**Background**

A hobby builder is entering a winter trial contest and needs one remote-controlled tracked robot vehicle. The course is laid out on dry snow and ice. The driver walks behind the vehicle with an infrared handset that has a lever for each track and four channels. The builder owns a stock of Technic elements and wants to alter and repair the vehicle with them. A one-person model workshop will make it.

**Goals**

- Pass over ledges of 20 mm, with at least 20 mm under the body on hard ground.
- Drive from level ground onto a 25 degree slope without grounding the tail or tipping back.
- Run at 0.2 m/s or more on the level with fresh cells, and turn on the spot.
- When one track has to pull the vehicle free alone, give 0.18 N·m at that track's drive wheel.
- Last a ten-minute heat on one set of cells.
- Stop, and stay put on the slope, when the handset's signal is lost.
- Look like a working machine with a cab and a rear deck, since the jury also marks appearance.

**Constraints**

- One vehicle a year, and no series to follow.
- At most 270 mm long, 160 mm wide and 155 mm high, with everything fitted.
- At most 700 g ready to run.
- 9 V supply on board.
- Structure on the 8 mm Technic grid, taking standard 4.8 mm pins and cross axles.
- Cells are changed beside the course with cold hands: one screwdriver, and no loose screws to drop in the snow.
- Middle price for a hobby machine: sound parts, but no luxury.
- No mould or special tool can be paid for by one vehicle, and one person puts it together by hand.

---

**What the course asks of the drive**

I plan for 620 g, so the vehicle weighs 0.62 × 9.81 = 6.1 N. A 25 degree slope takes 2.6 N of that. I expect spikes in snow to slip at about 9 N for both tracks together, which is still to be tested. Turning on the spot drags the ground runs sideways: 9 N × 112 mm / 4 = 250 N·mm, and over a gauge of 104 mm that is 2.4 N a track. The hard case is therefore the 0.18 N·m for one track that is stuck.

A Technic L motor gives 390 rpm unloaded and 0.18 N·m at stall, on 9 V. Through a 12:20 bevel pair, with 60% of the torque getting through the gears and plain bearings, one motor gives 0.18 × 1.67 × 0.6 = 0.18 N·m, but only at stall. So each track gets two motors, which then work at half their stall torque. The sprocket turns at 234 rpm. Six links of 12.2 mm pass at each turn, so the track runs at 0.29 m/s unloaded.

**Four long motors between two tracks**

Each motor is 56 mm long. End to end across the vehicle, two of them and two 38 mm tracks make 188 mm, which is too wide. Laid across one behind another, a motor and its pinion need 64 mm between the side frames. I have 48 mm, and the extra 16 mm would take the width from 144 to 160 mm, the whole allowance. So they lie lengthwise. Two abreast take 47.6 mm of the 48.2 mm available. On each side a front and a rear motor face each other, and both pinions drive one bevel gear on a cross layshaft.

The sprocket could sit on that layshaft. The rear motor's body would then end 76 mm behind the last road wheel, 24.8 mm up, and would ground at 18 degrees. Three 16-tooth spur gears of module 1 carry the drive 32 mm back instead. The same body then ends 44 mm behind the wheel and clears 29 degrees. The price is two more meshes a side.

**Tracks that snap together**

The idler and sprocket stand 16 mm above the road wheels, with their axles 40.7 mm over the spike tips, so a 20 mm ledge meets a sloping run of track. Four road wheels a side, at 0, 56, 88 and 112 mm, turn on smooth pins held by rails on both sides. There is no suspension or tensioner. The track hangs slack and the running gear stays open.

Each track has 31 links. A link has a 2.6 mm hinge bar and two clips for the next bar, so the track closes without hinge pins. Spikes are ordinary friction pins, 32 a track, standing 8 mm proud. They push in and pull out by hand, which lets the builder change the pattern at the course.

The end wheels are tight. A sprocket's tips reach 12.6 mm and a road wheel's rim 10.5 mm, on centres 22.6 mm apart, so they would collide. I cut a waist of 7 mm radius into the road wheels, and the teeth pass its floor by 3.0 mm.

**A blocked track**

The receiver holds each pair of motors to 1.7 A. Above the no-load current that gives 0.18 × (1.7 − 0.24) / 1.18 = 0.22 N·m from the pair, and as much at the sprocket. At 12.2 mm radius a blocked track pulls 18 N, or 23 N if the gears pass on 75%. I expect the links' hooks to yield near 27 N. The layshaft carries at most 0.37 N·m with no losses at all, and I expect it to bear about 0.45. Both strengths need a test. On weak cells the current may never reach the limit, so the controller also checks for standstill and cuts a track that has not moved for a second.

**What is printed and what is bought**

For one vehicle no mould pays. Beams, links, wheels, panels and housings are sintered in PA12 and dyed. Pins, axles, bushes, connectors, gears and motors are stock elements: the builder has a supply of them, and the pins' fine snap fingers and the gears' teeth are better moulded. Pin holes are reamed to 4.9 mm. Cross holes stay as printed at 4.76 mm for a 4.8 mm axle. The print scatters by more than that grip, so each hole is tried with an axle before building.

The body's sides are three rows of beams with staggered joints, and the motors, pinned through their ears, tie them together. The cab, windscreen struts, fairings, mast, wings and sloping deck are there for the jury. So is the pulley on the roof, which carries no belt.

**Supply and signal**

Six AAA cells give 9 V. With both tracks slipping, the motors draw 4 × 0.12 A plus 0.7 A for torque, about 1.2 A, or 0.2 Ah in ten minutes. AA cells would last longer but add about 70 g, which brings the vehicle to 690 g before their larger box is counted. The box stands on the front motors, with its switch under the open middle of the roof. A resettable fuse holds 1.5 A, and two transistors switch the supply and block reversed cells.

The receiver stands over the rear motors, behind the mast, where a driver who follows can see it. It has one current-limited bridge for each track, and a four-position switch for the handset's channels. The motors' flat leads run inside the deck's sides and stack on its two sockets. The supply lead arches over the cab roof. The sockets sit behind the housing walls, which take the pull of the plugs.

**Building it, and changing cells**

I fit the pinions to the motors and build the box and receiver aside. The core is then stacked from right to left. Posts, gears, rails and wheels follow from the inside out, then the links and spikes, then the leads and trim.

To reach the cells, the builder pulls the plug, the fairings, the pillars with their struts and one roof axle, swings the roof back and lifts the box off two upright pins. Two captive screws free its case. Nothing is wired to the case and no screw comes loose, but it is a long job between heats. That is the price of a central battery under the roof, but cold hands need less to pull off. The roof must come free of the pillars by one through axle, so that they and the fairings stay on; the joint there, which also holds the roof together, has to be worked out.

**Check against the brief**

- Size: met. 244 mm long over spikes and deck, 144 mm wide over the idler axles, 138 mm high at the mast, against 270, 160 and 155 mm.
- Mass: 620 g by estimate, against 700 g; to be weighed.
- Clearance: met. 24.8 mm under the motors against 20 mm, and 21.0 mm under the posts and rails inside the tracks. Climbing the 20 mm ledge is to be tested.
- 25 degree slope: not yet shown on ice, where the vehicle stands on its spike tips. The tail clears 29 degrees with a spike under the last road wheel, but by estimate only about 27 at the worst place between two spikes; how far the track sinks there under the wheel has to be worked out. Missed in snow that lets the spikes sink in fully: the motors are then 16.8 mm up and clear only 21 degrees, so the tail drags. The body, with its motors, idlers and sprockets, must stand 8 mm higher over the road wheels: 16.8 + 8 = 24.8 mm clears 29 degrees there too, and the mast reaches 146 mm. That costs longer posts and tracks, and the angle at which the vehicle tips back has to be worked out again. I estimate that the vehicle tips back at about 35 degrees; that and the grip are to be tested.
- Speed: 0.29 m/s unloaded leaves room for 0.2 m/s on the level; to be tested. Turning on the spot needs 2.4 N a track, well inside the drive's reach, but also needs a test on snow.
- 0.18 N·m at one drive wheel: reached on paper at 1.4 A, inside the fuse's 1.5 A; to be tested, since it rests on the 60%. Both tracks at once would draw 2.8 A, which the fuse does not hold.
- Ten-minute heat, and stopping without a signal: to be tested. The bridges short the motors, and the gearboxes should then hold the vehicle.
- 9 V supply: met. Technic grid: met in the frame, missed in the deck's sides. The axles of mast, stay and receiver lie 1 mm off it there, though they are standard axles. Their bosses must move onto it, and the room for receiver and leads has to be worked out again. So do the roof and the windscreen: the red braces stand on the mast and would tip the roof by 1.7 degrees, which leaves the windscreen's long axles 0.4 mm too long for their connectors.
- Changing cells: one screwdriver and no loose screws, met. Cold hands: missed, since the fairings, pillars and a roof axle must first come off; to be tested with the roof's new joint.
- Cab and rear deck: both fitted; their looks are for the jury to judge.
- One vehicle without moulds or special tools, built by hand: met. Price: not costed; the prints and bought parts must be priced before release.

The weak spots are these:

- The hooks have little in hand over a blocked track. If they yield below 27 N, the limit of 1.7 A must come down.
- In reverse the pull runs round the idler and bends the rails. I expect 2.4 mm of give at the rated pull, so a blocked track can use up the 3.0 mm between teeth and road wheel. The leg that braces the idler is pinned only to the inner lower rail; it must be pinned to the outer one too, and the give worked out again.
- The bridges may run 75 K above the air at rated torque, so the copper under them has to be worked out, and their pinout must be held against the data sheet, before the board is ordered.
- Nothing is sealed against meltwater. Both circuit boards need a coat of lacquer.
- The cab shades the receiver from straight ahead. Whether the handset still reaches it after a turn on the spot is to be tested; if not, the dome must stand higher.

I have yet to put the changes above into the model that follows. All of them hold up its release.

design.py (build123d, millimetres) builds the pieces and their assembly, and ends with product, the parts list, where each made piece names the folder of its shop programs. Its other words: bodies: what moves as one, the first standing still; joins: how the copies of a body hold; joints: a tree, each at 0 in the pose drawn; loops: pins that close a linkage; couples: gears, screws, belts and cables; followers: pushed along until they touch; rolls: how it runs on the floor; cables: drawn only; order: each copy with the way it comes from, and how far; show: about six seconds of the product at work; along: threaded on before the wire is fixed; yearly: how many are made in a year; spec: the ratings, loads, sizes and flows of such a product; drives: what moves each axis. Part 1 of 3:

FILE: design.py
"""A four-motor tracked trial vehicle on the Technic grid.

Beams, tracks, wheels, panels and housings are sintered in nylon and dyed; pins, axles, connectors, gears and motors are stock Technic elements.
x runs across to the vehicle's left, y rearward, z up. Places on a side of the vehicle are (y, z) pairs.
"""
import math
from collections import defaultdict
from functools import cache

from build123d import *


# ---- Technic standard faces
M = 8  # hole pitch
BEAM_W, BEAM_T = 7.4, 7.8  # across the beam, and along its holes
HOLE_D, BORE_D, BORE_DEPTH = 4.9, 6.2, 0.8  # Technic pin hole and its counterbore
RIM, POCKET_WEB, POCKET_DEPTH = 1.1, 0.65, 0.6  # the pockets of a beam: wall to its edge and to the counterbores
EAR_T = BEAM_T - BORE_DEPTH  # an ear whose inner face takes the pin's lip without a counterbore
RUN_T = 7.4  # of a printed hub that turns between two beams
TIGHT = 0.04  # of an axle in its cross hole, so that a thumb moves it
PIN_D, PIN_BORE, RIDGE_D, RIDGE_W = 4.8, 3.2, 4.96, 0.9  # Technic friction pin with four ridges
COLLAR_D, COLLAR_T = 6, 1.5
LIP_D, LIP_W, LIP_AT, PIN_END = 5.3, 2.8, 7.4, 7.9  # the lip clicks into the counterbore, up a ramp of 27 degrees
LIP_BACK = 35  # the slope of its back, which closes the fingers when the pin is pulled
SLOT_W, SLOT_L = 1.4, 5
BEAD_D, BEAD_W, BEAD_RAMPS, BEAD_SLOT = 5.1, 1.4, (0.55, 1.3), (2, 10, 2)  # half way along a smooth long leg, on the two walls of a closed slot
WINDOW_W, WINDOW_L, WINDOW_AT = 1, 2.2, 2.7  # in the root of each finger of a friction pin
AXLE_D, AXLE_ARM = 4.8, 1.82  # Technic cross axle: 0.1 of play in a pin hole
CROSS_D, CROSS_ARM = AXLE_D - TIGHT, 1.86  # Technic axle hole: it grips the tips of the four arms
STUD_D, STUD_H = 4.8, 1.8
BEND = math.degrees(math.atan2(4, 3))  # of a bent beam
LEAD_IN, RUN_PLAY, REAMER_RUN = 0.4, 0.2, 2

# ---- Track
LINKS, LINK_PITCH, LINK_W = 31, 12, 38
HINGE_D, CLIP_D, CLIP_R = 2.6, 3, 2.9
CLIP_THROAT, CLIP_LIP = 2.2, 0.95  # the throat starts at the hook's lip, so far beyond the hinge, and opens toward the solid side
HINGE_PLAY = (CLIP_D - HINGE_D) / 2  # taken up when the track is pulled
STEP = LINK_PITCH + HINGE_PLAY
LINK_GAP = 0.5  # from the hinge to the end of the plate
PLATE_IN, PLATE_OUT, TREAD = 1.8, 3, 4  # levels above the hinge: underside, top of the plate, top of the cleats
RUNNER_IN, RUNNER_OUT, RUNNER_END, KNUCKLE_R = 1.6, 3.1, 9.2, 2.2  # two ribs under a link; the road wheels roll on their knuckles
HORN_DEPTH, HORN_D, HORN_BORE = 6, 7, 5.4  # the pin tubes end in guide horns, which reach 3.8 up the sides of the wheels
FORK_IN, FORK_OUT = 3.4, 6.1
HOOD_Z, HOOD_END = 2.5, LINK_PITCH + 0.4  # the hood over the hinge
SPROCKET_TEETH = 6
SPROCKET_R = STEP / 2 / math.sin(math.pi / SPROCKET_TEETH)
SPROCKET_TIP, SPROCKET_DRUM, TOOTH_W = 12.6, 8.9, 2.8
TOOTH_TIP_W, TOOTH_TAPER = 1.4, 2  # the teeth taper over this height, and so lead a link that comes in off centre between its runners
WHEEL_R, WHEEL_ROOT, WHEEL_TEETH = 10.5, 8.9, 20  # the road wheels have the form of a double bevel gear
WHEEL_CROWN, WHEEL_FACE_R, WHEEL_DISH_R, WHEEL_WEB = 2.6, 7.6, 6.4, 2.4  # their flanks round off from so far beside the middle
WHEEL_WAIST = (7, 1.9, 2)  # a waist lets the sprockets' teeth pass, also when the rails give under the track's pull: its radius, and half its width at floor and crown
LINK_RANGE = (-61, 12)  # how far a link folds toward and away from the wheels

# ---- Running gear
TRACK_X = 6.5 * M
GROUND_Z = TREAD + M  # hinges of the ground run, standing on the spikes
LOW_Z = GROUND_Z + KNUCKLE_R + WHEEL_R  # lower rails
AXLE_Z = LOW_Z + 2 * M  # upper rails
IDLER, SPROCKET = (-2 * M, AXLE_Z), (16 * M, AXLE_Z)
WHEEL_YS = (0, 7 * M, 11 * M, 14 * M)
SKID = (2 * M, AXLE_Z + M)  # the beam end that carries the top run; behind it, a slack run slides on the upper rails by its horns
SKID_LEG_Y = 3 * M  # that beam's leg stands on the inner lower rail, and braces the idler against the first road wheel

LINK_AT = {1: 17.4, -1: 12.2}  # where the first hinge of the left and the right track lies on the ground run
RAMP_R = {1: 25, -1: 13}  # the curve in which each track hangs in front of its first road wheel
SPIKED = {1: (0, 2, 4, 5, 7, 9, 11, 13, 15, 17, 19, 21, 23, 25, 27, 29), -1: (1, 3, 5, 6, 8, 10, 12, 14, 16, 18, 20, 22, 24, 26, 28, 30)}

# ---- Layers of the frame, by their distance from the middle
CHIN_X, MOTOR_X, GEAR_X, SIDE_X, POST_X = (k * M + M / 2 for k in range(5))
SIDE_ZS = (AXLE_Z - M, AXLE_Z + M)  # the two side beams that carry the motors; a third between them bears the gears
SILL_Z, DECK_Z = AXLE_Z + 2 * M, AXLE_Z + 3 * M
POST_YS, REAR_POST_Y, TIE_Y = (4 * M, 10 * M), 20 * M, 2 * M

# ---- Drive: two motors face each other across a bevel gear, and three spur gears lead from its layshaft back to the sprocket
PRESSURE = 20
MODULE, PINION_TEETH, GEAR_TEETH, BEVEL_FACE, BACKLASH = 1, 12, 20, 3.2, 0.12
SPUR_TEETH, SPUR_FACE = 16, 4.8
IDLE_GEAR, LAYSHAFT = ((SPROCKET[0] - k * MODULE * SPUR_TEETH, AXLE_Z) for k in (1, 2))
MOTOR_GAP = 1.5 * M  # from the layshaft to a motor's face
THRUST_D, THRUST_PLAY = 9, 0.1  # the back of a pinion runs on the nose of its motor
MOTOR_L, MOTOR_W, MOTOR_D, MOTOR_WALL = 7 * M, 23.8, 31.8, 1.4  # Power Functions L motor, 7 x 3 x 4 studs: a round body with two flats
NOSE_L, NOSE_D, OUTPUT_L = M - 0.1, 10, 9.5
HOOD_W, HOOD_AT = 9.2, 53  # its lead leaves a hood between the rear ears, so far behind its face
MOTOR_RPM, MOTOR_STALL, STALL_AMPS, IDLE_AMPS = 390, 0.18, 1.3, 0.12  # at the axle socket on 9 V; N m
TRACK_AMPS = 1.7  # the receiver holds the two motors of a track to this current
GEAR_YIELD, RATED = 0.6, 0.18  # what three meshes and their plain bearings pass on; N m at the sprocket
CORES, LEAD_D, WIRE_D = 4, 1.3, 1  # Power Functions flat lead; hook-up wire
LEAD_X, TAG_PITCH = 6, 2.2  # where a motor's lead leaves its hood; the supply lead's cores fan out to their pads
LEAD_HOLE = (CORES * LEAD_D + 1.4, LEAD_D + 1.4)
GROMMET_RIM, GROMMET_LIP, GROMMET_GROOVE = 0.6, 0.7, 1.5

# ---- Cab
PILLAR_FOOT, PILLAR_LEAN = (M, SILL_Z), 7.3
CHIN_DROOP = 1
KNEE_ANGLE = 112.5  # of the windscreen's angle connectors
ARM_L, FLUTE, CHEEK = 1.5 * M - 0.1, 2.1, 1.5  # a connector's arm from the middle of its hole; corner of its flutes; cheek of the corner connector
NECK_SLIT = (5, 10, 1)  # along the neck of the corner connector: from, to, width
FAIRING_L, FAIRING_SKIN, FAIRING_PINS = 7 * M + 1, 1.3, (1, 3)  # it hangs by its second and fourth holes
SCOOP_L = (2 * M, 4 * M, 50)  # how far back the top of the scoop's inner wall, its foot and the floor reach
EYE_AT, EYE_OUT, EYE_SLANT, EYE_SEAT = (32.4, 13), 4.4, 22, 1.6  # the collar round its hole across: up and back; its slanted face and its counterbore, outward
FAIRING_BOW = ((M + BEAM_W / 2, 0), (9.7, 18), (2.7, 34.4))  # (out, up) from its lowest hole
FAIRING_EDGE = ((0, 35.8), (22, 34), (34, 30.5), (43, 21), (50, 11), (FAIRING_L, -2))  # (back from its face, up from its lowest hole)
PULLEY_AT, BRACE_AT, BRACE_L = 8 * M, 9 * M, 6 * M  # along the roof from the pillar tops; the red braces
MAST_FOOT = (15 * M + 1, DECK_Z - 1)
STAY_FOOT = (MAST_FOOT[0] - 2 * M, MAST_FOOT[1])  # a four-hole stay holds the mast by its third hole
WING_PITCH, WING_TIP = 2, 20  # its tip's panel stands proud from here outward
WING_SECTIONS = (  # of blade and tip: out from the mast, then nose and tail behind the axle, and underside and top above it
    ((0, -4.1, 14, -2.8, 3.8), (WING_TIP + 0.4, -3.1, 12.8, -0.5, 3.3)),
    ((WING_TIP, -3.3, 13.2, -0.7, 4.4), (30, -2.8, 7, 0, 4.2), (36, -2.4, 1, 1.4, 4), (37.5, -1.8, -0.6, 2, 3.4)))
WING_BOSS_D, WING_BOSS_L, WING_BOSS_DROP = 7.2, 8.6, 0.6  # under its root
WING_SOCKETS, WING_LUG_W, WING_LUG_Z, WING_SOCKET_D = ((19, 3.4), (26, 2.4)), 6.8, -3.4, 3.2  # a lug under the tip takes two Technic bars
DECK_AT, DECK_TILT, DECK_W = (187, SILL_Z - 1), 25, 13 * M
DECK_SKIN, DECK_TOP, DECK_LIP = 1.6, BEAM_W / 2 - 1, 1.6  # its face lies 1 under its end beams
DECK_PIN_Z = -1.6  # its two pins lie under its skin
FLANK_AT, FLANK_HOLES, FLANK_ROUND = (8 * M, SIDE_ZS[1]), 13, 3  # the deck's side panels: first hole and length of their rails; their rolled upper edge
FLANK_EDGE = ((52, 19.5), (58, 21.5), (134, 19.5))  # that edge: (back from the first hole, above it)
PULLEY_D, PULLEY_T, PULLEY_X = 24, 3.8, 26.8
ARCH = (  # the supply lead, which is the thin black arch over the cab; from the middle of its plug: (to the left, back, up), and roughly the way from one core to the next
    ((-15, 0, -0.5), (0, 1, 0)), ((-20, -0.2, -6), (0, 1, 0)), ((-20.4, -3, -17), (1, 1, -1)), ((-20.4, -13, -24.5), (1, 0, 0)), ((-20.4, -24, -19), (1, 0, 0)),
    ((-20.4, -28, -7), (1, 0, 0)), ((-20.2, -24.5, 3), (1, 0, 0)), ((-17.5, -16, 12), (3, 0, -1)), ((-5, -4, 13.5), (1, 0, -3)), ((7.5, 10, 14), (0, 0, -1)),
    ((12, 23, 14.4), (0, 0, -1)), ((11.5, 36, 13.5), (0, 0, -1)), ((6, 47, 5.5), (1, 0, -1)), ((1, 54, -3.5), (4, 0, -1)))

# ---- Battery box and receiver
WALL, WALL_ROUND, BOARD_T = 1.2, 0.6, 1.2
PLUG_T, PLUG_W, SOCKET_W, SOCKET_T = 6.4, 2 * M - 0.2, 13, 2.4  # Power Functions four-pole stud plug, two plates high, and its socket
SWITCH_W, SWITCH_H, SWITCH_STEP, SWITCH_LEVER = 4.4, 4.5, 2, (2, 1.5, 4)  # right-angle slide switches, with 2 mm between positions
SWITCH_PIN_L, SWITCH_PIN_HOLE, SWITCH_LEG_HOLE = 1.8, 0.9, 1.5
SCREW_D, SCREW_L, SCREW_PILOT, SCREW_CLEAR, SCREW_HEAD, SCREW_SEAT = 2.2, 8, 1.7, 2.4, 4.2, 1.9
BOX_AT = (0, 7 * M, SILL_Z)
BOX_PIN = (FLANK_AT[0], BOX_AT[2] + M / 2)  # where its ring pins are pinned to the deck's sides
BOX_W, BOX_L, BOX_H, BOX_SEAM, BOX_SIDE = 4 * M - 0.2, 8 * M - 0.2, 38.4, 26, 4.5  # the case's sides rise above the seam of its ends
BOX_STEP = SOCKET_T - RUN_PLAY  # the lid's front half lies so much lower, close over the cells; its rear half has room for the socket
BOX_FLAP_L, BOX_FLAP_Z = 46, 34.5  # along the cells the case's sides rise further
BOX_EAR_Y, BOX_EAR_Z, BOX_EAR_T, BOX_SOCKET_Y = FLANK_AT[0] - BOX_AT[1], M, EAR_T + 0.1, M
BOX_SCREWS, BOX_SCREW_D, BOX_SCREW_L = ((4.5, -27.6), (-4.5, 27.6)), 2, 8  # ISO 7045 M2
INSERT_D, INSERT_L, KEEPER_D, KEEPER_T = 3, 3, 3.6, 0.4  # their brass inserts, and the washers that keep them in the case
INSERT_KNURL, INSERT_PITCH, INSERT_WALL = 3.5, 0.4, 1.3  # an insert is set hot, in a hole as wide as its body
BOX_HEAD_Z = 19.5  # the screws' heads bear so deep in two wells
BOX_POST_Z = BOX_HEAD_Z + BOX_SCREW_L - INSERT_L
CELL_PITCH, CELL_X, CELL_L, CELL_BAY = 11, 5.7, 44.3, 10.8  # IEC R03 (AAA)
HOLDER_W, HOLDER_L, HOLDER_H = 22.4, 48, 33.4
HOLDER_Z = BOX_H - WALL - SOCKET_T - HOLDER_H / 2  # its middle
HOLDER_LUGS, LUG_Z = ((11, -26.6), (-11, 26.6)), 27
SWITCH_BOARD, SWITCH_BOARD_AT = (15, 32), (6.7, 24.9, 5.1)  # it stands on the holder's two pins
HOLDER_PADS = [(SWITCH_BOARD_AT[0] - CELL_X, HOLDER_Z - k * CELL_PITCH - SWITCH_BOARD_AT[2]) for k in (0, 1)]  # plus, minus
SWITCH_AT, SOCKET_PADS = (1.8, SWITCH_BOARD[1] - SWITCH_H / 2), ((-4.2, 30.7), (-6.2, 30.7))  # on that board; the switch lies under the open middle of the roof
RECEIVER_AXLE = (MAST_FOOT[0] + M, MAST_FOOT[1])  # the receiver hangs on this axle and on the mast's
RECEIVER_W, RECEIVER_FOOT, TOWER_X, TOWER_H = 4 * M - 0.2, 2 * M - 0.2, M - 0.1, 42
RECEIVER_SEAM, RECEIVER_EAR_Z = 6.4, 16.4  # from its back
RECEIVER_EAR_W = 14  # one ear, between the masts
RECEIVER_AT = (0, RECEIVER_AXLE[0] + RECEIVER_EAR_Z, SILL_Z + 0.1)  # over the rear motors, so that its plugs stand 3 above the deck's sides
RECEIVER_BOARD_Z, BOARD_GAP = WALL + SOCKET_T, 0.4
RECEIVER_SOCKETS, RECEIVER_SCREWS = ((M, RECEIVER_FOOT / 2), (-M, RECEIVER_FOOT / 2)), ((-11.2, 19), (3.2, 19))
CHANNELS, SELECTOR_AT = 4, (WALL + BOARD_GAP + SWITCH_H / 2 - RECEIVER_W / 2, 31)
SUPPLY_AT, LAMP_AT, LAMP_D, LAMP_HOLE = (0, 33.5), (-6.8, 30.6), 2.4, 1.2
DOME_D, DOME_H, DOME_FLANGE_D, DOME_FLANGE_T, DOME_CONE = 9, 7.5, 10.2, 0.8, 3.7
DOME_Y = TOWER_H - WALL - 0.1


# ---------------------------------------------------------------- shared features
def polar(radius, degrees, centre=(0, 0)):
    return centre[0] + radius * math.cos(math.radians(degrees)), centre[1] + radius * math.sin(math.radians(degrees))


def outline(points, plane=Plane.XY):
    with BuildSketch(plane) as sketch:
        with BuildLine():
            Polyline(*points, close=True)
        make_face()
    return sketch.sketch


def turned(points):
    """A solid of revolution about Z from (radius, z) corners."""
    with BuildPart() as part:
        revolve(outline(points, Plane.XZ), Axis.Z)
    return part.part


def mirrored(half):
    """Corners (radius, z) above the middle plane, completed below it."""
    return [*half, *[(r, -z) for r, z in reversed(half) if z]]


def cross(diameter, arm):
    with BuildSketch() as sketch:
        Rectangle(2 * diameter, arm)
        Rectangle(arm, 2 * diameter)
        Circle(diameter / 2, mode=Mode.INTERSECT)
    return sketch.sketch


@cache
def pin_hole(reach=0.1):
    """Technic pin hole along Z; its counterbores run on by reach beyond the beam's faces."""
    seat, end = BEAM_T / 2 - BORE_DEPTH, BEAM_T / 2 + reach
    return turned(mirrored([(0, end), (BORE_D / 2, end), (BORE_D / 2, seat), (HOLE_D / 2, seat)]))


@cache
def ear_hole(depth=EAR_T + 0.1):
    """Technic pin hole through an ear, from its face at z = 0 downward, with one counterbore."""
    return turned([(0, 0.1), (BORE_D / 2, 0.1), (BORE_D / 2, -BORE_DEPTH), (HOLE_D / 2, -BORE_DEPTH), (HOLE_D / 2, -depth), (0, -depth)])


@cache
def axle_socket(length=M):
    """Technic axle hole along Z, centred, entered from +Z."""
    with BuildPart() as part:
        extrude(cross(CROSS_D, CROSS_ARM), length / 2, both=True)
        with Locations((0, 0, (length - LEAD_IN) / 2)):
            Cone(CROSS_D / 2 - 0.1 - LEAD_IN, CROSS_D / 2 - 0.1, LEAD_IN)
    return part.part


@cache
def axle_hole(length=BEAM_T):
    """Technic axle hole right through, entered from either end."""
    with BuildPart() as part:
        with Locations((0, 0, length / 4)):
            add(axle_socket(length / 2))
        mirror(about=Plane.XY)
    return part.part


def side_holes(x, points, clock=0):
    """Holes at these (y, z) in both sides of a piece, each with its Z outward."""
    return [Location((way * x, y, z), (clock, 0, 0)) * Rot(Y=way * 90) for way in (1, -1) for y, z in points]


@cache
def hub(length=BEAM_T, diameter=BEAM_W):
    """A round boss along Z."""
    return turned(mirrored([(0, length / 2), (diameter / 2, length / 2)]))


@cache
def beam_pocket():
    """The waisted pocket between two holes of a beam, in both faces."""
    with BuildPart() as part:
        with BuildSketch(Plane.XY.offset(BEAM_T / 2)):
            Rectangle(M / 2, BEAM_W - 2 * RIM)
            with Locations((-M / 2, 0), (M / 2, 0)):
                Circle(BORE_D / 2 + POCKET_WEB, mode=Mode.SUBTRACT)
        extrude(amount=-POCKET_DEPTH)
        mirror(about=Plane.XY)
    return part.part


# ---------------------------------------------------------------- beams
def hole_row(first, second=1, bend=0):
    """Hole centres of a beam: one arm along X, and from its last hole a second one, bent to the left."""
    knee = ((first - 1) * M, 0)
    return [(k * M, 0) for k in range(first)] + [polar(k * M, bend, knee) for k in range(1, second)]


def liftarm(first, second=1, bend=0, crossed=()):
    """crossed: the numbers of the holes that take an axle."""
    holes = hole_row(first, second, bend)
    with BuildPart() as part:
        for a, b in ((holes[0], holes[first - 1]), (holes[first - 1], holes[-1]))[: 1 + (second > 1)]:
            with BuildSketch():
                SlotCenterPoint((Vector(a) + Vector(b)) / 2, b, BEAM_W)
            extrude(amount=BEAM_T / 2, both=True)
        with Locations(*[hole for k, hole in enumerate(holes) if k not in crossed]):
            add(pin_hole(), mode=Mode.SUBTRACT)
        for k in crossed:
            with Locations(Location(holes[k], bend * (k >= first))):
                add(axle_hole(), mode=Mode.SUBTRACT)
        with Locations(*[Location((Vector(a) + Vector(b)) / 2, (0, 0, bend * (k >= first - 1))) for k, (a, b) in enumerate(zip(holes, holes[1:]))]):
            add(beam_pocket(), mode=Mode.SUBTRACT)
    return part.part


def make_beam_2():
    return liftarm(2)


def make_beam_3():
    return liftarm(3)


def make_beam_4():
    return liftarm(4)


def make_beam_5():
    return liftarm(5)


def make_beam_6():
    return liftarm(6)


def make_beam_7():
    return liftarm(7)


def make_beam_9():
    return liftarm(9)


def make_beam_15():
    return liftarm(15)


def make_stay():
    return liftarm(4, crossed=(0,))


def make_l_beam():
    return liftarm(4, 2, 90)


def skid_leg():
    """The skid beam's leg: two holes under a hole of its long arm."""
    return [(SKID[0] + 3 * M - SKID_LEG_Y, -k * M) for k in (1, 2)]


def make_skid_beam():
    """The L beam between the upper rails, with a leg down to the lower rail."""
    with BuildPart() as part:
        add(make_l_beam())
        with Locations(Location(skid_leg()[-1], 90)):
            add(make_beam_3())
    return part.part


def make_bent_beam():
    return liftarm(7, 3, BEND, crossed=(0, 8))


def make_chin_beam():
    return liftarm(3, 3, BEND, crossed=(0, 4))


# ---------------------------------------------------------------- pins and axles, all along X
def pin_bore(length):
    return turned([(0, 0), (PIN_BORE / 2, 0), (PIN_BORE / 2, length), (0, length)])


def pin_windows(reach=PIN_D):
    """The room of a leg's two windows, out to reach on each side."""
    with BuildPart() as part:
        with BuildSketch(Plane.XZ), Locations((WINDOW_AT, 0)):
            SlotOverall(WINDOW_L, WINDOW_W)
        extrude(amount=reach, both=True)
    return part.part


@cache
def pin_leg(studs=1, smooth=False):
    """One leg of a pin, from the middle of the collar along +X: hollow, with two fingers whose lips slope both ways, so that it goes in and comes out by hand.
    Ridges give friction; a smooth leg is a bearing."""
    r, shift = PIN_D / 2, (studs - 1) * M
    end, crest = PIN_END + shift, LIP_AT + shift
    foot = crest - (LIP_D / 2 - r) / math.tan(math.radians(LIP_BACK))
    with BuildPart() as part:
        add(turned([(0, 0), (COLLAR_D / 2, 0), (COLLAR_D / 2, COLLAR_T / 2), (r, COLLAR_T / 2), (r, end), (0, end)]), rotation=(0, 90, 0))
        if not smooth:
            with BuildSketch(Plane.YZ):
                add(cross(RIDGE_D, RIDGE_W))
            extrude(amount=end - 1.7)
            add(pin_windows(), mode=Mode.SUBTRACT)
        with BuildPart():
            add(turned([(0, foot), (r, foot), (LIP_D / 2, crest), (PIN_D / 2, end), (0, end)]), rotation=(0, 90, 0))
            Box(3 * end, 2 * LIP_D, LIP_W, mode=Mode.INTERSECT)
        add(pin_bore(end), rotation=(0, 90, 0), mode=Mode.SUBTRACT)
        with BuildSketch(), Locations((end, 0)):
            SlotOverall(2 * SLOT_L, SLOT_W)
        extrude(amount=LIP_D, both=True, mode=Mode.SUBTRACT)
    return part.part


def make_pin():
    with BuildPart() as part:
        add(pin_leg())
        add(pin_leg(), rotation=(0, 0, 180))
    return part.part


def make_long_pin():
    with BuildPart() as part:
        add(pin_leg(2))
        add(pin_leg(), rotation=(0, 0, 180))
    return part.part


def axle(studs):
    half, r = (studs * M - 0.4) / 2, AXLE_D / 2
    with BuildPart() as part:
        with BuildSketch(Plane.YZ):
            add(cross(2 * AXLE_D, AXLE_ARM))
        extrude(amount=half, both=True)
        add(turned(mirrored([(0, half), (r - LEAD_IN, half), (r, half - LEAD_IN)])), rotation=(0, 90, 0), mode=Mode.INTERSECT)
    return part.part


def make_axle_2():
    return axle(2)


def make_axle_3():
    return axle(3)


def make_axle_4():
    return axle(4)


def make_axle_5():
    return axle(5)


def make_axle_6():
    return axle(6)


def make_axle_7():
    return axle(7)


def make_axle_8():
    return axle(8)


def make_wheel_pin():
    """A wheel clicks over the bead, which then lies free in its counterbore."""
    (back, front), (start, end, width), r = BEAD_RAMPS, BEAD_SLOT, PIN_D / 2
    with BuildPart() as part:
        add(turned([(r - 0.3, LIP_AT - back), (r, LIP_AT - back), (BEAD_D / 2, LIP_AT), (r, LIP_AT + front), (r - 0.3, LIP_AT + front)]), rotation=(0, 90, 0))
        Box(4 * M, 2 * BEAD_D, BEAD_W, mode=Mode.INTERSECT)
        add(pin_leg(2, smooth=True))
        with BuildSketch(), Locations(((start + end) / 2, 0)):
            SlotOverall(end - start, width)
        extrude(amount=LIP_D, both=True, mode=Mode.SUBTRACT)
        add(pin_leg(1, smooth=True), rotation=(0, 0, 180))
    return part.part


def make_ring_pin():
    """A pin hole along Z with a pin along +X."""
    with BuildPart() as part:
        add(hub())
        with BuildSketch(Plane.YZ):
            Circle(COLLAR_D / 2)
        extrude(amount=M / 2)
        with Locations((M / 2, 0, 0)):
            add(pin_leg())
        add(pin_hole(), mode=Mode.SUBTRACT)
    return part.part


def make_bush():
    half, r, waist, flange = BEAM_T / 2, BEAM_W / 2, 6.5, 1.3
    with BuildPart() as part:
        add(turned(mirrored([(0, half), (r, half), (r, half - flange), (waist / 2, half - flange - 0.4)])), rotation=(0, 90, 0))
        add(axle_hole(), rotation=(0, 90, 0), mode=Mode.SUBTRACT)
    return part.part


def make_spacer():
    """A beam of one hole."""
    with BuildPart() as part:
        add(hub())
        fillet(part.edges().filter_by(GeomType.CIRCLE), LEAD_IN)
        add(pin_hole(), mode=Mode.SUBTRACT)
    return part.part


# ---------------------------------------------------------------- running gear
def link_plate():
    """The plan of a link's plate, notched for the clips of the link before and the runners of the next."""
    with BuildSketch() as sketch:
        with Locations((0, LINK_PITCH / 2)):
            Rectangle(LINK_W, LINK_PITCH - 2 * LINK_GAP)
        Rectangle(2 * FORK_OUT + 0.6, 2 * CLIP_R + 0.5, mode=Mode.SUBTRACT)
        with Locations((0, LINK_PITCH)):
            Rectangle(2 * FORK_IN, 2 * (LINK_PITCH - RUNNER_END) - 0.4, mode=Mode.SUBTRACT)
    return sketch.sketch


def spike_hole():
    """Technic pin hole through a link; on the inside its counterbore takes only a lip, and leaves a wall for the horn."""
    outer, inner = TREAD - BORE_DEPTH, TREAD - BEAM_T + BORE_DEPTH
    return turned([(0, TREAD), (BORE_D / 2, TREAD), (BORE_D / 2, outer), (HOLE_D / 2, outer), (HOLE_D / 2, inner), (HORN_BORE / 2, inner), (HORN_BORE / 2, -HORN_DEPTH), (0, -HORN_DEPTH)])


def make_track_link():
    """X across the track, Y from its own hinge bar to the clips that take the next link's, Z outward."""
    middle, cleat_w, tube = LINK_PITCH / 2, 1.1, BEAM_W / 2 - 0.1
    start, end = LINK_GAP, LINK_PITCH - LINK_GAP
    with BuildPart() as part:
        with BuildSketch(Plane.XY.offset(PLATE_IN)):
            add(link_plate())
        extrude(amount=PLATE_OUT - PLATE_IN)
        # three cleats on each wing, bevelled at the track's edge
        for y, inner in ((start + 0.7, FORK_OUT + 0.3), (middle, M + 3), (end - 0.7, FORK_IN)):
            for way in (1, -1):
                corners = [(inner, PLATE_OUT), (LINK_W / 2, PLATE_OUT), (LINK_W / 2 - 1.5, TREAD), (inner, TREAD)]
                extrude(outline([(way * x, z) for x, z in corners], Plane.XZ.offset(-y)), cleat_w / 2, both=True)
        with Locations((0, RUNNER_END - 0.35, PLATE_OUT)):
            Box(2 * FORK_OUT, cleat_w, TREAD - PLATE_OUT, align=(Align.CENTER, Align.CENTER, Align.MIN))
        with Locations((0, middle - 0.4, PLATE_OUT)):
            Cylinder(2.2, 0.6)
        # runners and hinge bar
        for way in (1, -1):
            with BuildSketch(Plane.YZ.offset(way * (RUNNER_IN + RUNNER_OUT) / 2)):
                Circle(KNUCKLE_R)
                Polygon((0, -0.2), (RUNNER_END, -0.2), (RUNNER_END, KNUCKLE_R), (0, KNUCKLE_R), align=None)
            extrude(amount=(RUNNER_OUT - RUNNER_IN) / 2, both=True)
        Cylinder(HINGE_D / 2, 2 * FORK_OUT, rotation=(0, 90, 0))
        # fork with two clips, open toward the wheels so that the pull of the track bears on solid hooks
        for way in (1, -1):
            with BuildSketch(Plane.YZ.offset(way * (FORK_IN + FORK_OUT) / 2)):
                with Locations((LINK_PITCH, 0)):
                    Circle(CLIP_R)
                Polygon((middle + 2.5, -CLIP_D / 2), (LINK_PITCH, -CLIP_D / 2), (LINK_PITCH, CLIP_R), (end - 1.2, TREAD), (middle + 2.5, TREAD), align=None)
                with Locations((LINK_PITCH, 0)):
                    Circle(CLIP_D / 2, mode=Mode.SUBTRACT)
                with Locations((LINK_PITCH + CLIP_LIP, 0)):
                    Rectangle(CLIP_THROAT, 2 * CLIP_R, align=(Align.MAX, Align.MAX), mode=Mode.SUBTRACT)
            extrude(amount=(FORK_OUT - FORK_IN) / 2, both=True)
        hood = [(end - 2.2, HOOD_Z), (HOOD_END, HOOD_Z), (HOOD_END, PLATE_OUT + 0.2), (end - 0.2, TREAD), (end - 2.2, TREAD)]
        extrude(outline(hood, Plane.YZ), FORK_OUT, both=True)
        # two Technic pin holes; their tubes are cut off aslant, into horns that guide the track on the wheels and slide on the upper rails
        with Locations((-M, middle), (M, middle)):
            add(turned([(0, -HORN_DEPTH), (HORN_D / 2, -HORN_DEPTH), (HORN_D / 2, PLATE_OUT), (tube, PLATE_OUT), (tube, TREAD), (0, TREAD)]))
            add(spike_hole(), mode=Mode.SUBTRACT)
        for way in (1, -1):
            slant = [(M - HORN_BORE / 2, -HORN_DEPTH), (M, TREAD - BEAM_T), (2 * M, TREAD - BEAM_T), (2 * M, -HORN_DEPTH)]
            extrude(outline([(way * x, z) for x, z in slant], Plane.XZ.offset(-middle)), M, both=True, mode=Mode.SUBTRACT)
    return part.part


def make_sprocket():
    """Six flat-topped teeth between notches for the hinge bars, on a dished drum."""
    seat = HINGE_D / 2 + 0.25
    with BuildPart() as part:
        with BuildSketch():
            RegularPolygon(SPROCKET_TIP - 0.7, SPROCKET_TEETH, major_radius=False)
            Circle(SPROCKET_TIP, mode=Mode.INTERSECT)
            with PolarLocations(SPROCKET_R, SPROCKET_TEETH):
                Circle(seat, mode=Mode.SUBTRACT)
                near, far = polar(seat, 110), polar(3, 20, polar(seat, 110))
                Polygon((near[0], -near[1]), (far[0], -far[1]), far, near, align=None, mode=Mode.SUBTRACT)
        extrude(amount=TOOTH_W / 2, both=True)
        for way in (1, -1):
            taper = [(SPROCKET_TIP - TOOTH_TAPER, TOOTH_W), (SPROCKET_TIP + TOOTH_TAPER, TOOTH_W), (SPROCKET_TIP + TOOTH_TAPER, 2 * TOOTH_TIP_W - TOOTH_W)]
            add(turned([(r, way * width / 2) for r, width in taper]), mode=Mode.SUBTRACT)
        add(hub(BEAM_T - 1, 2 * SPROCKET_DRUM))
        for way in (1, -1):
            add(turned([(BEAM_W / 2 - 0.2, way * 0.9), (SPROCKET_DRUM - 1.5, way * 0.9), (SPROCKET_DRUM - 1.4, way * 4), (BEAM_W / 2 - 0.2, way * 4)]), mode=Mode.SUBTRACT)
        add(hub(RUN_T))
        add(axle_hole(RUN_T), mode=Mode.SUBTRACT)
    return part.part


def make_road_wheel():
    """Teeth on a barrel with rounded flanks, a dished web with four spokes, and a hub."""
    half, (waist, floor, crown) = RUN_T / 2 - 0.1, WHEEL_WAIST
    with BuildPart() as part:
        with BuildSketch(Plane.XZ):
            with BuildLine():
                Polyline((0, 0), (waist, 0), (waist, floor), (WHEEL_R, crown), (WHEEL_R, WHEEL_CROWN))
                RadiusArc((WHEEL_R, WHEEL_CROWN), (WHEEL_FACE_R, half), -M / 2 - 1)
                Polyline((WHEEL_FACE_R, half), (WHEEL_DISH_R, half), (WHEEL_DISH_R - 0.6, WHEEL_WEB / 2), (0, WHEEL_WEB / 2), (0, 0))
            make_face()
        revolve(axis=Axis.Z)
        # the gaps between the teeth run across the crown and down both flanks
        gap = [(WHEEL_ROOT, 0), (WHEEL_R + 1, 0), (WHEEL_R + 1, half + 0.1), (WHEEL_DISH_R + 0.4, half + 0.1), (WHEEL_ROOT, floor)]
        with BuildPart(mode=Mode.PRIVATE) as cutter:
            extrude(outline(gap, Plane.XZ), MODULE, both=True)
            extrude(outline([(WHEEL_DISH_R, -0.3), (WHEEL_R + 1, -MODULE), (WHEEL_R + 1, MODULE), (WHEEL_DISH_R, 0.3)]), M, dir=(0, 0, 1), mode=Mode.INTERSECT)
        with PolarLocations(0, WHEEL_TEETH):
            add(cutter.part, mode=Mode.SUBTRACT)
        with BuildSketch():
            add(cross(2 * WHEEL_DISH_R, WALL))
        extrude(amount=half - 0.6)
        mirror(about=Plane.XY)
        add(hub(RUN_T))
        add(pin_hole(), mode=Mode.SUBTRACT)
    return part.part


# ---------------------------------------------------------------- gears
def flank(module, teeth, inner, outer, play):
    """Four (radius, half the tooth's angle in radians) along an involute flank, from the base circle or inner out to outer."""
    pitch = module * teeth / 2
    base = pitch * math.cos(math.radians(PRESSURE))
    involute = lambda r: math.sqrt(max((r / base) ** 2 - 1, 0)) - math.acos(min(base / r, 1))
    start = max(base, inner)
    radii = [inner, start, (start + outer) / 2, outer]
    return [(r, (math.pi * module / 2 - play) / (2 * pitch) + involute(pitch) - involute(r)) for r in radii]


def toothed(teeth, side):
    """A wheel's outline from one flank, with a tooth on +X."""
    with BuildSketch() as sketch:
        with BuildLine():
            for k in range(teeth):
                up, down, following = ([polar(r, (k + on) * 360 / teeth + way * math.degrees(half)) for r, half in side] for on, way in ((0, -1), (0, 1), (1, -1)))
                for root, start, middle, tip in (up, down):
                    if math.dist(root, start) > 1e-6:
                        Line(root, start)
                    ThreePointArc(start, middle, tip)
                Line(up[-1], down[-1])
                Line(down[0], following[0])
        make_face()
    return sketch.sketch


def spur_gear(bore):
    """Teeth on a dished web, and a hub as long as a beam is thick."""
    pitch = MODULE * SPUR_TEETH / 2
    root, web, boss = pitch - 1.2 * MODULE, 1, BEAM_W / 2 - 0.2
    with BuildPart() as part:
        extrude(toothed(SPUR_TEETH, flank(MODULE, SPUR_TEETH, root, pitch + 0.95 * MODULE, BACKLASH)), SPUR_FACE / 2, both=True)
        for way in (1, -1):
            add(turned([(boss, way * web), (root - 1.4, way * web), (root - 1.3, way * BEAM_T / 2), (boss, way * BEAM_T / 2)]), mode=Mode.SUBTRACT)
        add(hub())
        add(bore, mode=Mode.SUBTRACT)
    return part.part


def make_spur_gear():
    return spur_gear(axle_hole())


def make_idle_gear():
    return spur_gear(pin_hole())


def cone_of(teeth):
    """Pitch radius, its depth under the apex, and sine and cosine of the pitch angle."""
    r, depth = MODULE * teeth / 2, MODULE * (PINION_TEETH + GEAR_TEETH - teeth) / 2
    return r, depth, r / math.hypot(r, depth), depth / math.hypot(r, depth)


def back_cone(teeth):
    """(radius, z) of a bevel wheel's heel at the tips and at its back, with the apex at the origin."""
    r, depth, sin, cos = cone_of(teeth)
    return [(r + up * MODULE * cos, up * MODULE * sin - depth) for up in (0.95, -1.7)]


def bevel(teeth, hub_d, hub_from, hub_to):
    """A straight bevel wheel whose apex is the origin; its hub runs between two depths under it."""
    r, depth, sin, cos = cone_of(teeth)
    toe = 1 - BEVEL_FACE / math.hypot(r, depth)
    side = [(rho * cos * depth / (depth - (rho - r / cos) * sin), half / cos) for rho, half in flank(MODULE, teeth / cos, r / cos - 1.2 * MODULE, r / cos + 0.9 * MODULE, BACKLASH / 2)]
    tip, back = back_cone(teeth)
    floor = (toe * (r - 1.3 * MODULE * cos), -toe * (depth + 1.3 * MODULE * sin))
    with BuildPart() as part:
        for z in (back[1] - 0.1, toe * tip[1] + 0.1):
            with BuildSketch(Plane.XY.offset(z)):
                add(toothed(teeth, [(rho * -z / depth, half) for rho, half in side]))
        loft(ruled=True)
        add(turned([(0, floor[1]), floor, (toe * tip[0], toe * tip[1]), tip, back, (0, back[1])]), mode=Mode.INTERSECT)
        add(turned([(0, -hub_from), (hub_d / 2 - 0.05, -hub_from), (hub_d / 2, min(back[1], -hub_from - 0.1)), (hub_d / 2 - 0.1, -hub_to), (0, -hub_to)]))
        top = max(-hub_from, floor[1])
        with Locations((0, 0, (top - hub_to) / 2)):
            add(axle_hole(hub_to + top), mode=Mode.SUBTRACT)
    return part.part


def make_bevel_gear():
    return bevel(GEAR_TEETH, BEAM_W, M / 2 + 0.1, 1.5 * M + 0.1 - THRUST_PLAY)


def make_pinion():
    return bevel(PINION_TEETH, THRUST_D, 10.5, MOTOR_GAP - THRUST_PLAY)


def make_pulley():
    r, half = PULLEY_D / 2, PULLEY_T / 2
    with BuildPart() as part:
        add(turned(mirrored([(0, half), (BEAM_W / 2 - 0.3, half), (BEAM_W / 2, half - 0.6), (r - 1.3, half - 0.6), (r - 1, half), (r, half), (r, half - 0.8), (r - 1.2, 0.2)])))
        with PolarLocations(M - 0.3, 6):
            Cylinder(HOLE_D / 2, M, mode=Mode.SUBTRACT)
        add(axle_hole(PULLEY_T), mode=Mode.SUBTRACT)
    return part.part


# ---------------------------------------------------------------- connectors
def fluted(start, end):
    """The sleeve of an axle connector along X."""
    with BuildPart() as part:
        with BuildSketch(Plane.YZ.offset(start)):
            Circle(BEAM_W / 2)
            with GridLocations(2 * FLUTE + M, 2 * FLUTE + M, 2, 2):
                Rectangle(M, M, mode=Mode.SUBTRACT)
        extrude(amount=end - start)
    return part.part


def angle_connector(*arms):
    """A pin hole along Z, and an axle socket in each arm."""
    with BuildPart() as part:
        add(hub(diameter=BEAM_W + 0.2))
        for angle in arms:
            add(fluted(0, ARM_L), rotation=(0, 0, angle))
            with Locations(Location(polar(ARM_L - M / 2, angle), angle)):
                add(axle_socket(), rotation=(0, 90, 0), mode=Mode.SUBTRACT)
        add(pin_hole(), mode=Mode.SUBTRACT)
    return part.part


def make_end_connector():
    return angle_connector(0)


def make_knee_connector():
    return angle_connector(0, KNEE_ANGLE)


def make_elbow_connector():
    return angle_connector(0, 90)


def make_sleeve():
    length = 2 * M - 0.4
    with BuildPart() as part:
        add(fluted(-length / 2, length / 2))
        add(axle_hole(length), rotation=(0, 90, 0), mode=Mode.SUBTRACT)
    return part.part


def make_corner_connector():
    """An axle hole along Z between two cheeks, and a rimmed axle socket along X."""
    r, neck = BEAM_W / 2, 3.25
    with BuildPart() as part:
        with BuildSketch():
            Circle(r)
            Rectangle(r + 0.9, BEAM_W, align=(Align.MIN, Align.CENTER))
        extrude(amount=BEAM_T / 2, both=True)
        with BuildSketch():
            Rectangle(2 * r - 1, 2 * M)
            Rectangle(M, 2 * M, align=(Align.MAX, Align.CENTER))
            Circle(neck, mode=Mode.SUBTRACT)
        extrude(amount=BEAM_T / 2 - CHEEK, both=True, mode=Mode.SUBTRACT)
        add(turned([(0, r), (neck, r), (neck, ARM_L - 1.8), (r + 0.1, ARM_L - 1.4), (r + 0.1, ARM_L), (0, ARM_L)]), rotation=(0, 90, 0))
        add(axle_hole(), mode=Mode.SUBTRACT)
        with Locations((ARM_L - M / 2, 0, 0)):
            add(axle_socket(), rotation=(0, 90, 0), mode=Mode.SUBTRACT)
        # slits let the axle hole and the socket spring
        Box(CROSS_ARM, 2 * M, BEAM_T - 2 * CHEEK, mode=Mode.SUBTRACT)
        start, end, width = NECK_SLIT
        with Locations(((start + end) / 2, 0)):
            Box(end - start, 2 * M, width, mode=Mode.SUBTRACT)
    return part.part


def make_cross_block():
    """An axle hole along Z and two pin holes along Y."""
    with BuildPart() as part:
        with BuildSketch():
            Circle(BEAM_T / 2)
            Rectangle(3 * M, BEAM_T, align=(Align.MIN, Align.CENTER))
        extrude(amount=BEAM_W / 2, both=True)
        with BuildSketch(Plane.XZ):
            SlotCenterToCenter(4 * M, BEAM_W)
        extrude(amount=M, both=True, mode=Mode.INTERSECT)
        add(axle_hole(BEAM_W), mode=Mode.SUBTRACT)
        with Locations((M, 0, 0), (2 * M, 0, 0)):
            add(pin_hole(), rotation=(90, 0, 0), mode=Mode.SUBTRACT)
    return part.part


# ---------------------------------------------------------------- panels
def fairing_holes():
    return [(0, k * M) for k in range(5)] + [(M, 0)]


def fairing_section():
    """The skin's section: a long bow that curls in under the lowest holes."""
    with BuildSketch() as sketch:
        with BuildLine():
            ends = []
            for inset in (0, FAIRING_SKIN):
                r = BEAM_W / 2 - inset
                bow = ThreePointArc(*[(x - inset, y) for x, y in FAIRING_BOW])
                curl = ThreePointArc(*[polar(r, angle, (M, 0)) for angle in (0, -45, -90)])
                ends.append((bow @ 1, curl @ 1))
            for outer, inner in zip(*ends):
                Line(outer, inner)
        make_face()
    return sketch.sketch


def make_left_fairing():
    """X outward, Y up, Z forward from its face: an L of six holes, and a thin bowed skin that runs back from it and forms a scoop, open at both ends."""
    top, r, half = 4 * M, BEAM_W / 2, BEAM_T / 2
    edge = [(-back, up) for back, up in FAIRING_EDGE]
    with BuildPart() as part:
        extrude(fairing_section(), FAIRING_L, dir=(0, 0, -1))
        with BuildSketch(Plane.ZY):
            with BuildLine():
                Spline(*edge)
                Polyline(edge[-1], (edge[-1][0] + 4, -M), (0, -M), edge[0])
            make_face()
        extrude(amount=2 * M, both=True, mode=Mode.INTERSECT)
        # the scoop's inner wall and floor run out aslant, and stiffen the skin
        head, foot, toe = SCOOP_L
        extrude(outline([(0, top), (0, -r), (-foot, -r), (-foot, 0), (-head, top)], Plane.ZY.offset(-r)), FAIRING_SKIN, dir=(-1, 0, 0))
        extrude(outline([(r - FAIRING_SKIN, 0), (M, 0), (M, -toe), (r - FAIRING_SKIN, -foot)], Plane.XZ.offset(r)), FAIRING_SKIN, dir=(0, 1, 0))
        with BuildSketch():
            SlotCenterPoint((0, top / 2), (0, top), BEAM_W)
            SlotCenterPoint((M / 2, 0), (M, 0), BEAM_W)
            with Locations((M, r)):
                Rectangle(BEAM_W - FAIRING_SKIN, r, align=(Align.CENTER, Align.MAX))
        extrude(amount=-BEAM_T)
        # behind the top hole a solid round neck runs on, into the round collar of a hole across
        with BuildSketch(), Locations((0, top)):
            Circle(r)
        extrude(amount=-EYE_AT[1])
        eye = Plane((0, EYE_AT[0], -EYE_AT[1]), z_dir=(1, 0, 0))
        with BuildPart():
            with BuildSketch(eye.offset(-half)):
                Circle(half)
            extrude(amount=2 * M)
            split(bisect_by=Plane((EYE_OUT, EYE_AT[0], 0), z_dir=polar(1, EYE_SLANT)), keep=Keep.BOTTOM)
        for start, diameter in ((-half, HOLE_D), (EYE_SEAT, BORE_D)):
            with BuildSketch(eye.offset(start)):
                Circle(diameter / 2)
            extrude(amount=2 * M, mode=Mode.SUBTRACT)
        with Locations(*[(x, y, -half) for x, y in fairing_holes() if y < top]):
            add(pin_hole(), mode=Mode.SUBTRACT)
        with Locations((0, top)):
            add(ear_hole(), mode=Mode.SUBTRACT)
        with Locations(Location((M / 2, 0, -half)), *[Location((0, (k + 0.5) * M, -half), 90) for k in range(4)]):
            add(beam_pocket(), mode=Mode.SUBTRACT)
    return part.part


def make_right_fairing():
    with BuildPart() as part:
        add(make_left_fairing())
        mirror(about=Plane.YZ, mode=Mode.REPLACE)
    return part.part


def wing_section(out, nose, tail, under, top):
    """A blunt nose, the greatest thickness a little behind it, and a thin tail."""
    middle, crest, edge = (under + top) / 2, nose + (tail - nose) / 5, min(0.8, (top - under) / 2)
    with BuildSketch(Plane.YZ.offset(out)) as sketch:
        with BuildLine():
            Spline((crest, under), (nose, middle), (crest, top), tangents=((-1, 0), (1, 0)))
            TangentArc((crest, top), (tail, middle + edge / 2), tangent=(1, 0))
            Line((tail, middle + edge / 2), (tail, middle - edge / 2))
            TangentArc((crest, under), (tail, middle - edge / 2), tangent=(1, 0))
        make_face()
    return sketch.sketch


def wing_hole():
    return Location((BEAM_T / 2 + 0.1, 0, 0), (WING_CLOCK - WING_PITCH, 0, 0)) * Rot(Y=-90)


def make_left_wing():
    """X outward from the mast, Y back from the axle, Z up: a solid blade that tapers to a point."""
    with BuildPart() as part:
        for sections in WING_SECTIONS:
            loft([wing_section(*sizes) for sizes in sections], ruled=True)
        # a lug with two sockets under the tip
        with BuildSketch(Plane.XY.offset(WING_LUG_Z)):
            SlotCenterPoint((Vector(WING_SOCKETS[0]) + Vector(WING_SOCKETS[1])) / 2, WING_SOCKETS[1], WING_LUG_W)
        extrude(amount=1.6 - WING_LUG_Z)
        fillet(part.faces().filter_by(Plane.XY).sort_by(Axis.Z)[0].edges(), 1.2)
        with Locations(*[(x, y, WING_LUG_Z) for x, y in WING_SOCKETS]):
            Cylinder(WING_SOCKET_D / 2, -2 * WING_LUG_Z, mode=Mode.SUBTRACT)
        # the root's boss with its axle socket
        with BuildSketch(Plane.YZ), Locations((0, -WING_BOSS_DROP)):
            Circle(WING_BOSS_D / 2)
        extrude(amount=WING_BOSS_L)
        split(bisect_by=Plane.YZ.offset(0.1))
        with Locations(wing_hole()):
            add(axle_socket(BEAM_T), mode=Mode.SUBTRACT)
    return part.part


def make_right_wing():
    with BuildPart() as part:
        add(make_left_wing())
        mirror(about=Plane.YZ, mode=Mode.REPLACE)
    return part.part


def on_deck(up_slope, out):
    """The (y, z) of a point of the deck panel."""
    return polar(out, 90 + DECK_TILT, polar(up_slope, DECK_TILT, DECK_AT))


def deck_ears():
    return side_holes(DECK_W / 2 - 0.1, [(k * M, 0) for k in range(3)])


def deck_bosses():
    return [(way * (DECK_W / 2 - M - 3), 2 * M - 2, DECK_TOP) for way in (1, -1)]


def make_deck_panel():
    """X across, Y up the slope from the first hole of its end beams, Z out of its face."""
    span, ear = 2 * M + BEAM_W, (DECK_W - EAR_T) / 2 - 0.1
    with BuildPart() as part:
        with BuildSketch(Plane.XY.offset(DECK_TOP)), Locations((0, M)):
            Rectangle(2 * ear, span - 2)
        extrude(amount=-DECK_SKIN)
        # a lip along the upper edge, and a stiffening rib under each edge
        with BuildSketch(Plane.XY.offset(DECK_TOP)), Locations((0, 2 * M + 1.5)):
            Rectangle(DECK_W - 4 * M, 2.4)
        extrude(amount=DECK_LIP, taper=10)
        with BuildSketch(Plane.XY.offset(DECK_TOP - DECK_SKIN)), Locations((0, M)), GridLocations(0, span - 3.4, 1, 2):
            Rectangle(2 * ear, 1.4)
        extrude(amount=-DECK_LIP)
        # a three-hole beam at each end, and a boss beside it
        for way in (1, -1):
            with BuildSketch(Plane.YZ.offset(way * ear)), Locations((M, 0)):
                SlotCenterToCenter(2 * M, BEAM_W)
            extrude(amount=EAR_T / 2, both=True)
        with Locations(*deck_ears()):
            add(ear_hole(), mode=Mode.SUBTRACT)
        with Locations(*deck_bosses()):
            Cylinder(BEAM_W / 2, DECK_LIP, align=(Align.CENTER, Align.CENTER, Align.MIN))
            Cylinder(HOLE_D / 2, M, mode=Mode.SUBTRACT)
        # two pin holes in the lower edge
        with Locations(*[(x, 0, DECK_PIN_Z) for x in (-SIDE_X, SIDE_X)]):
            Box(BEAM_W, BEAM_T, BEAM_W + RUN_PLAY)
            add(pin_hole(), rotation=(90, 0, 0), mode=Mode.SUBTRACT)
    return part.part


def on_flank(point):
    return point[0] - FLANK_AT[0], point[1] - FLANK_AT[1]

def flank_holes():
    """The rail's holes, and one above the first for the battery box."""
    return hole_row(FLANK_HOLES) + [on_flank(BOX_PIN)]


def flank_bosses():
    return [STAY_FOOT, MAST_FOOT, RECEIVER_AXLE]


def flank_tail():
    """The middle of the pin hole that points up the deck panel's slope."""
    return on_flank(on_deck(-M, DECK_PIN_Z))


def make_left_flank():
    """A side of the deck. X outward, Y back from the first hole of its rail, Z up: a smooth skin with a rolled upper edge, whose tail lies on the deck panel."""
    r, half = BEAM_W / 2, BEAM_T / 2
    tail = [on_flank(on_deck(*point)) for point in ((2 * M - 0.5, DECK_TOP + RUN_PLAY), (-M / 2 - 0.1, DECK_TOP + RUN_PLAY), (-M / 2 - 0.1, DECK_PIN_Z - half))]
    heel = polar((tail[-1][1] + r) / math.sin(math.radians(DECK_TILT)), 180 + DECK_TILT, tail[-1])
    corners = [(-M / 2, -r), (-M / 2, FLANK_EDGE[0][1]), *FLANK_EDGE, *tail, heel]
    with BuildPart() as part:
        extrude(outline(corners, Plane.YZ), half, both=True)
        fillet(part.faces().sort_by(Axis.X)[-1].edges().filter_by(lambda edge: edge.center().Z > FLANK_EDGE[0][1] - 0.1), FLANK_ROUND)
        # above the rail it is hollow from the inside, with blind bosses for three axles
        bosses = [(-half, *on_flank(point)) for point in flank_bosses()]
        with BuildPart(mode=Mode.SUBTRACT) as room:
            with BuildSketch(Plane.YZ.offset(-half)):
                Polygon((-M, r - DECK_SKIN), (-M, FLANK_EDGE[0][1]), *FLANK_EDGE, (FLANK_HOLES * M, r - DECK_SKIN), align=None)
                offset(amount=-DECK_SKIN, kind=Kind.INTERSECTION)
            extrude(amount=BEAM_T - DECK_SKIN, dir=(1, 0, 0))
            fillet(room.faces().sort_by(Axis.X)[-1].edges(), DECK_SKIN / 2)
            with Locations((-half, *on_flank(BOX_PIN)), *bosses):
                Cylinder(r + 0.2, 2 * M, rotation=(0, 90, 0), mode=Mode.SUBTRACT)
        with Locations(*bosses):
            Cylinder(HOLE_D / 2, M, rotation=(0, 90, 0), mode=Mode.SUBTRACT)
        with Locations(*[(0, *point) for point in flank_holes()]):
            add(pin_hole(), rotation=(0, 90, 0), mode=Mode.SUBTRACT)
        # the tail's pin hole, with room for the reamer behind it
        with Locations((0, *flank_tail())):
            add(pin_hole(REAMER_RUN), rotation=(90 + DECK_TILT, 0, 0), mode=Mode.SUBTRACT)
    return part.part


def make_right_flank():
    with BuildPart() as part:
        add(make_left_flank())
        mirror(about=Plane.YZ, mode=Mode.REPLACE)
    return part.part


# ---------------------------------------------------------------- motor: Z along its axis, the face at z = 0
def motor_end():
    """A square plate under z = 0 with four ears on it, whose pin holes run along X."""
    with BuildPart() as part:
        with BuildSketch():
            RectangleRounded(MOTOR_W, MOTOR_W, 0.6)
        extrude(amount=-MOTOR_WALL)
        with BuildPart():
            with BuildSketch(), GridLocations(MOTOR_W - EAR_T, 2 * M, 2, 2):
                Rectangle(EAR_T, BEAM_W)
            extrude(amount=NOSE_L)
            with BuildSketch(Plane.YZ), Locations((-M, 0), (M, 0)):
                SlotCenterToCenter(2 * (NOSE_L - M / 2), BEAM_W + 0.2, rotation=90)
            extrude(amount=MOTOR_W, both=True, mode=Mode.INTERSECT)
        with Locations(*side_holes(MOTOR_W / 2, [(y, NOSE_L - M / 2) for y in (-M, M)])):
            add(ear_hole(), mode=Mode.SUBTRACT)
    return part.part


def make_motor():
    """A round body with two flats between two sets of ears, a nose round the output, and a hood for the lead."""
    back, bore = NOSE_L - MOTOR_L, (BEAM_W + RUN_PLAY) / 2
    with BuildPart() as part:
        with Locations(Location((0, 0, -NOSE_L)), Location((0, 0, back), (180, 0, 0))):
            add(motor_end())
        with BuildSketch(Plane.XY.offset(back)):
            Circle(MOTOR_D / 2)
            Rectangle(MOTOR_W, 2 * MOTOR_D, mode=Mode.INTERSECT)
        extrude(amount=-NOSE_L - back)
        Cylinder(NOSE_D / 2, NOSE_L, align=(Align.CENTER, Align.CENTER, Align.MAX))
        with Locations((0, 0, back)):
            Box(MOTOR_W, HOOD_W, HOOD_AT + back, align=(Align.CENTER, Align.CENTER, Align.MAX))
        Cylinder(bore, 2 * (OUTPUT_L + 0.1), mode=Mode.SUBTRACT)
    return part.part


def make_motor_output():
    with BuildPart() as part:
        Cylinder(BEAM_W / 2, OUTPUT_L, align=(Align.CENTER, Align.CENTER, Align.MAX))
        with Locations((0, 0, -M / 2)):
            add(axle_socket(), mode=Mode.SUBTRACT)
    return part.part


def lead_hole():
    """The slot for a grommet, through a wall under z = 0."""
    with BuildPart() as part:
        with BuildSketch():
            SlotOverall(*LEAD_HOLE)
        extrude(amount=-GROMMET_GROOVE)
    return part.part


def make_grommet():
    """The middle of its groove is the origin; it is squeezed onto the lead as it snaps into its slot."""
    length, width = LEAD_HOLE
    with BuildPart() as part:
        with BuildSketch(Plane.XY.offset(GROMMET_GROOVE / 2)):
            SlotOverall(length + 2 * GROMMET_RIM, width + 2 * GROMMET_RIM)
        extrude(amount=GROMMET_LIP, taper=25)
        mirror(about=Plane.XY)
        with BuildSketch():
            SlotOverall(length - 0.04, width - 0.04)
        extrude(amount=GROMMET_GROOVE / 2, both=True)
        with BuildSketch():
            SlotOverall(CORES * LEAD_D + 0.04, LEAD_D + 0.04)
        extrude(amount=GROMMET_GROOVE, both=True, mode=Mode.SUBTRACT)
    return part.part


# ---------------------------------------------------------------- battery box: the middle of its underside is the origin
def tub(inset, level, depth, floor=True):
    """The box's block from level over depth, downward if that is negative; with an inset, the room inside. The edges of its floor are rounded."""
    with BuildPart() as part:
        with BuildSketch(Plane.XY.offset(level)):
            RectangleRounded(BOX_W - 2 * inset, BOX_L - 2 * inset, 0.8)
        extrude(amount=depth)
        if floor:
            fillet(part.edges().group_by(Axis.Z)[-1 if depth > 0 else 0], WALL_ROUND)
    return part.part


def screw_seat(radius, seat, top):
    """A boss on a floor, and the recess under it for a screw's head, which bears at seat."""
    well = SCREW_HEAD / 2 + 0.15
    boss = turned([(0, 0.5), (radius, 0.5), (radius, top), (0, top)])
    recess = turned([(0, 0), (well, 0), (well, seat), (SCREW_CLEAR / 2, seat), (SCREW_CLEAR / 2, top), (0, top)])
    return boss, recess


def screw_post(foot, top):
    """A post that hangs from top down to foot, with the pilot hole for a tapping screw."""
    return turned([(0, top - 0.2), (SCREW_PILOT / 2, top - 0.2), (SCREW_PILOT / 2, foot), (SCREW_D, foot), (SCREW_D, top + 0.2), (0, top + 0.2)])


def box_sides(play):
    """The raised sides of the case, as seen from its end, and their flaps along the cells."""
    x, z = BOX_W / 2, BOX_SEAM
    with BuildPart() as part:
        for way in (1, -1):
            extrude(outline([(way * (x + 1), z), (way * (x - 6 - play), z), (way * (x - 2.5 - play), z + BOX_SIDE + play), (way * (x + 1), z + BOX_SIDE + play)], Plane.XZ), BOX_L, both=True)
        with BuildSketch(Plane.XY.offset(z)), GridLocations(BOX_W, 0, 2, 1):
            Rectangle(4 * WALL, BOX_FLAP_L + 2 * play)
        extrude(amount=BOX_FLAP_Z + play - z)
    return part.part


def make_box_case():
    """The battery cover: nothing is wired to it, and its two screws stay in it."""
    boss, recess = screw_seat(SCREW_HEAD / 2 + 1.4, BOX_HEAD_Z, BOX_POST_Z)
    floor, pocket = BOX_HEAD_Z + WALL, KEEPER_D / 2 + 0.1
    with BuildPart() as part:
        add(tub(0, BOX_SEAM, -BOX_SEAM))
        add(tub(WALL, BOX_SEAM, WALL - BOX_SEAM), mode=Mode.SUBTRACT)
        with BuildPart():
            add(tub(0, BOX_SEAM, 2 * M, floor=False))
            add(tub(WALL, BOX_SEAM, 2 * M, floor=False), mode=Mode.SUBTRACT)
            add(box_sides(0), mode=Mode.INTERSECT)
        # ribs beside the cell holder, screw wells with a pocket in which the retaining washer travels, two ears
        with BuildSketch(Plane.XY.offset(WALL)), GridLocations(HOLDER_W + 4.2, 4 * M, 2, 2):
            Rectangle(3.6, WALL)
        extrude(amount=2 * M)
        with BuildSketch(Plane.XY.offset(BOX_POST_Z - 0.2)), Locations(*[(x, math.copysign(BOX_L / 2 - 1.8, y)) for x, y in BOX_SCREWS]):
            Rectangle(3.8, 1.4)
        extrude(amount=WALL - BOX_POST_Z)
        with Locations(*BOX_SCREWS):
            add(boss)
            add(recess, mode=Mode.SUBTRACT)
            add(turned([(0, floor), (pocket, floor), (pocket, BOX_POST_Z), (0, BOX_POST_Z)]), mode=Mode.SUBTRACT)
        for way in (1, -1):
            with BuildSketch(Plane.XY.offset(BOX_EAR_Z + BOX_EAR_T)), Locations((way * GEAR_X, BOX_EAR_Y)):
                Circle(BEAM_W / 2)
                with Locations((-way * 2.4, 0)):
                    Rectangle(4.8, BEAM_W)
            extrude(amount=-BOX_EAR_T)
            with Locations((way * GEAR_X, BOX_EAR_Y, BOX_EAR_Z)):
                add(ear_hole(BOX_EAR_T), rotation=(180, 0, 0), mode=Mode.SUBTRACT)
    return part.part


def switch_board_place():
    return Plane(SWITCH_BOARD_AT, (-1, 0, 0), (0, 1, 0)).location


def switch_place():
    return switch_board_place() * Location((*SWITCH_AT, BOARD_T), 180)


def lever_slot(ways):
    """The room that a slide switch's lever needs in a wall, in the switch's frame."""
    along_travel, across, length = SWITCH_LEVER
    with BuildPart() as part:
        with Locations((0, -(SWITCH_H + length) / 2, SWITCH_W / 2)):
            Box(along_travel + (ways - 1) * SWITCH_STEP + 1, length, across + 1)
    return part.part
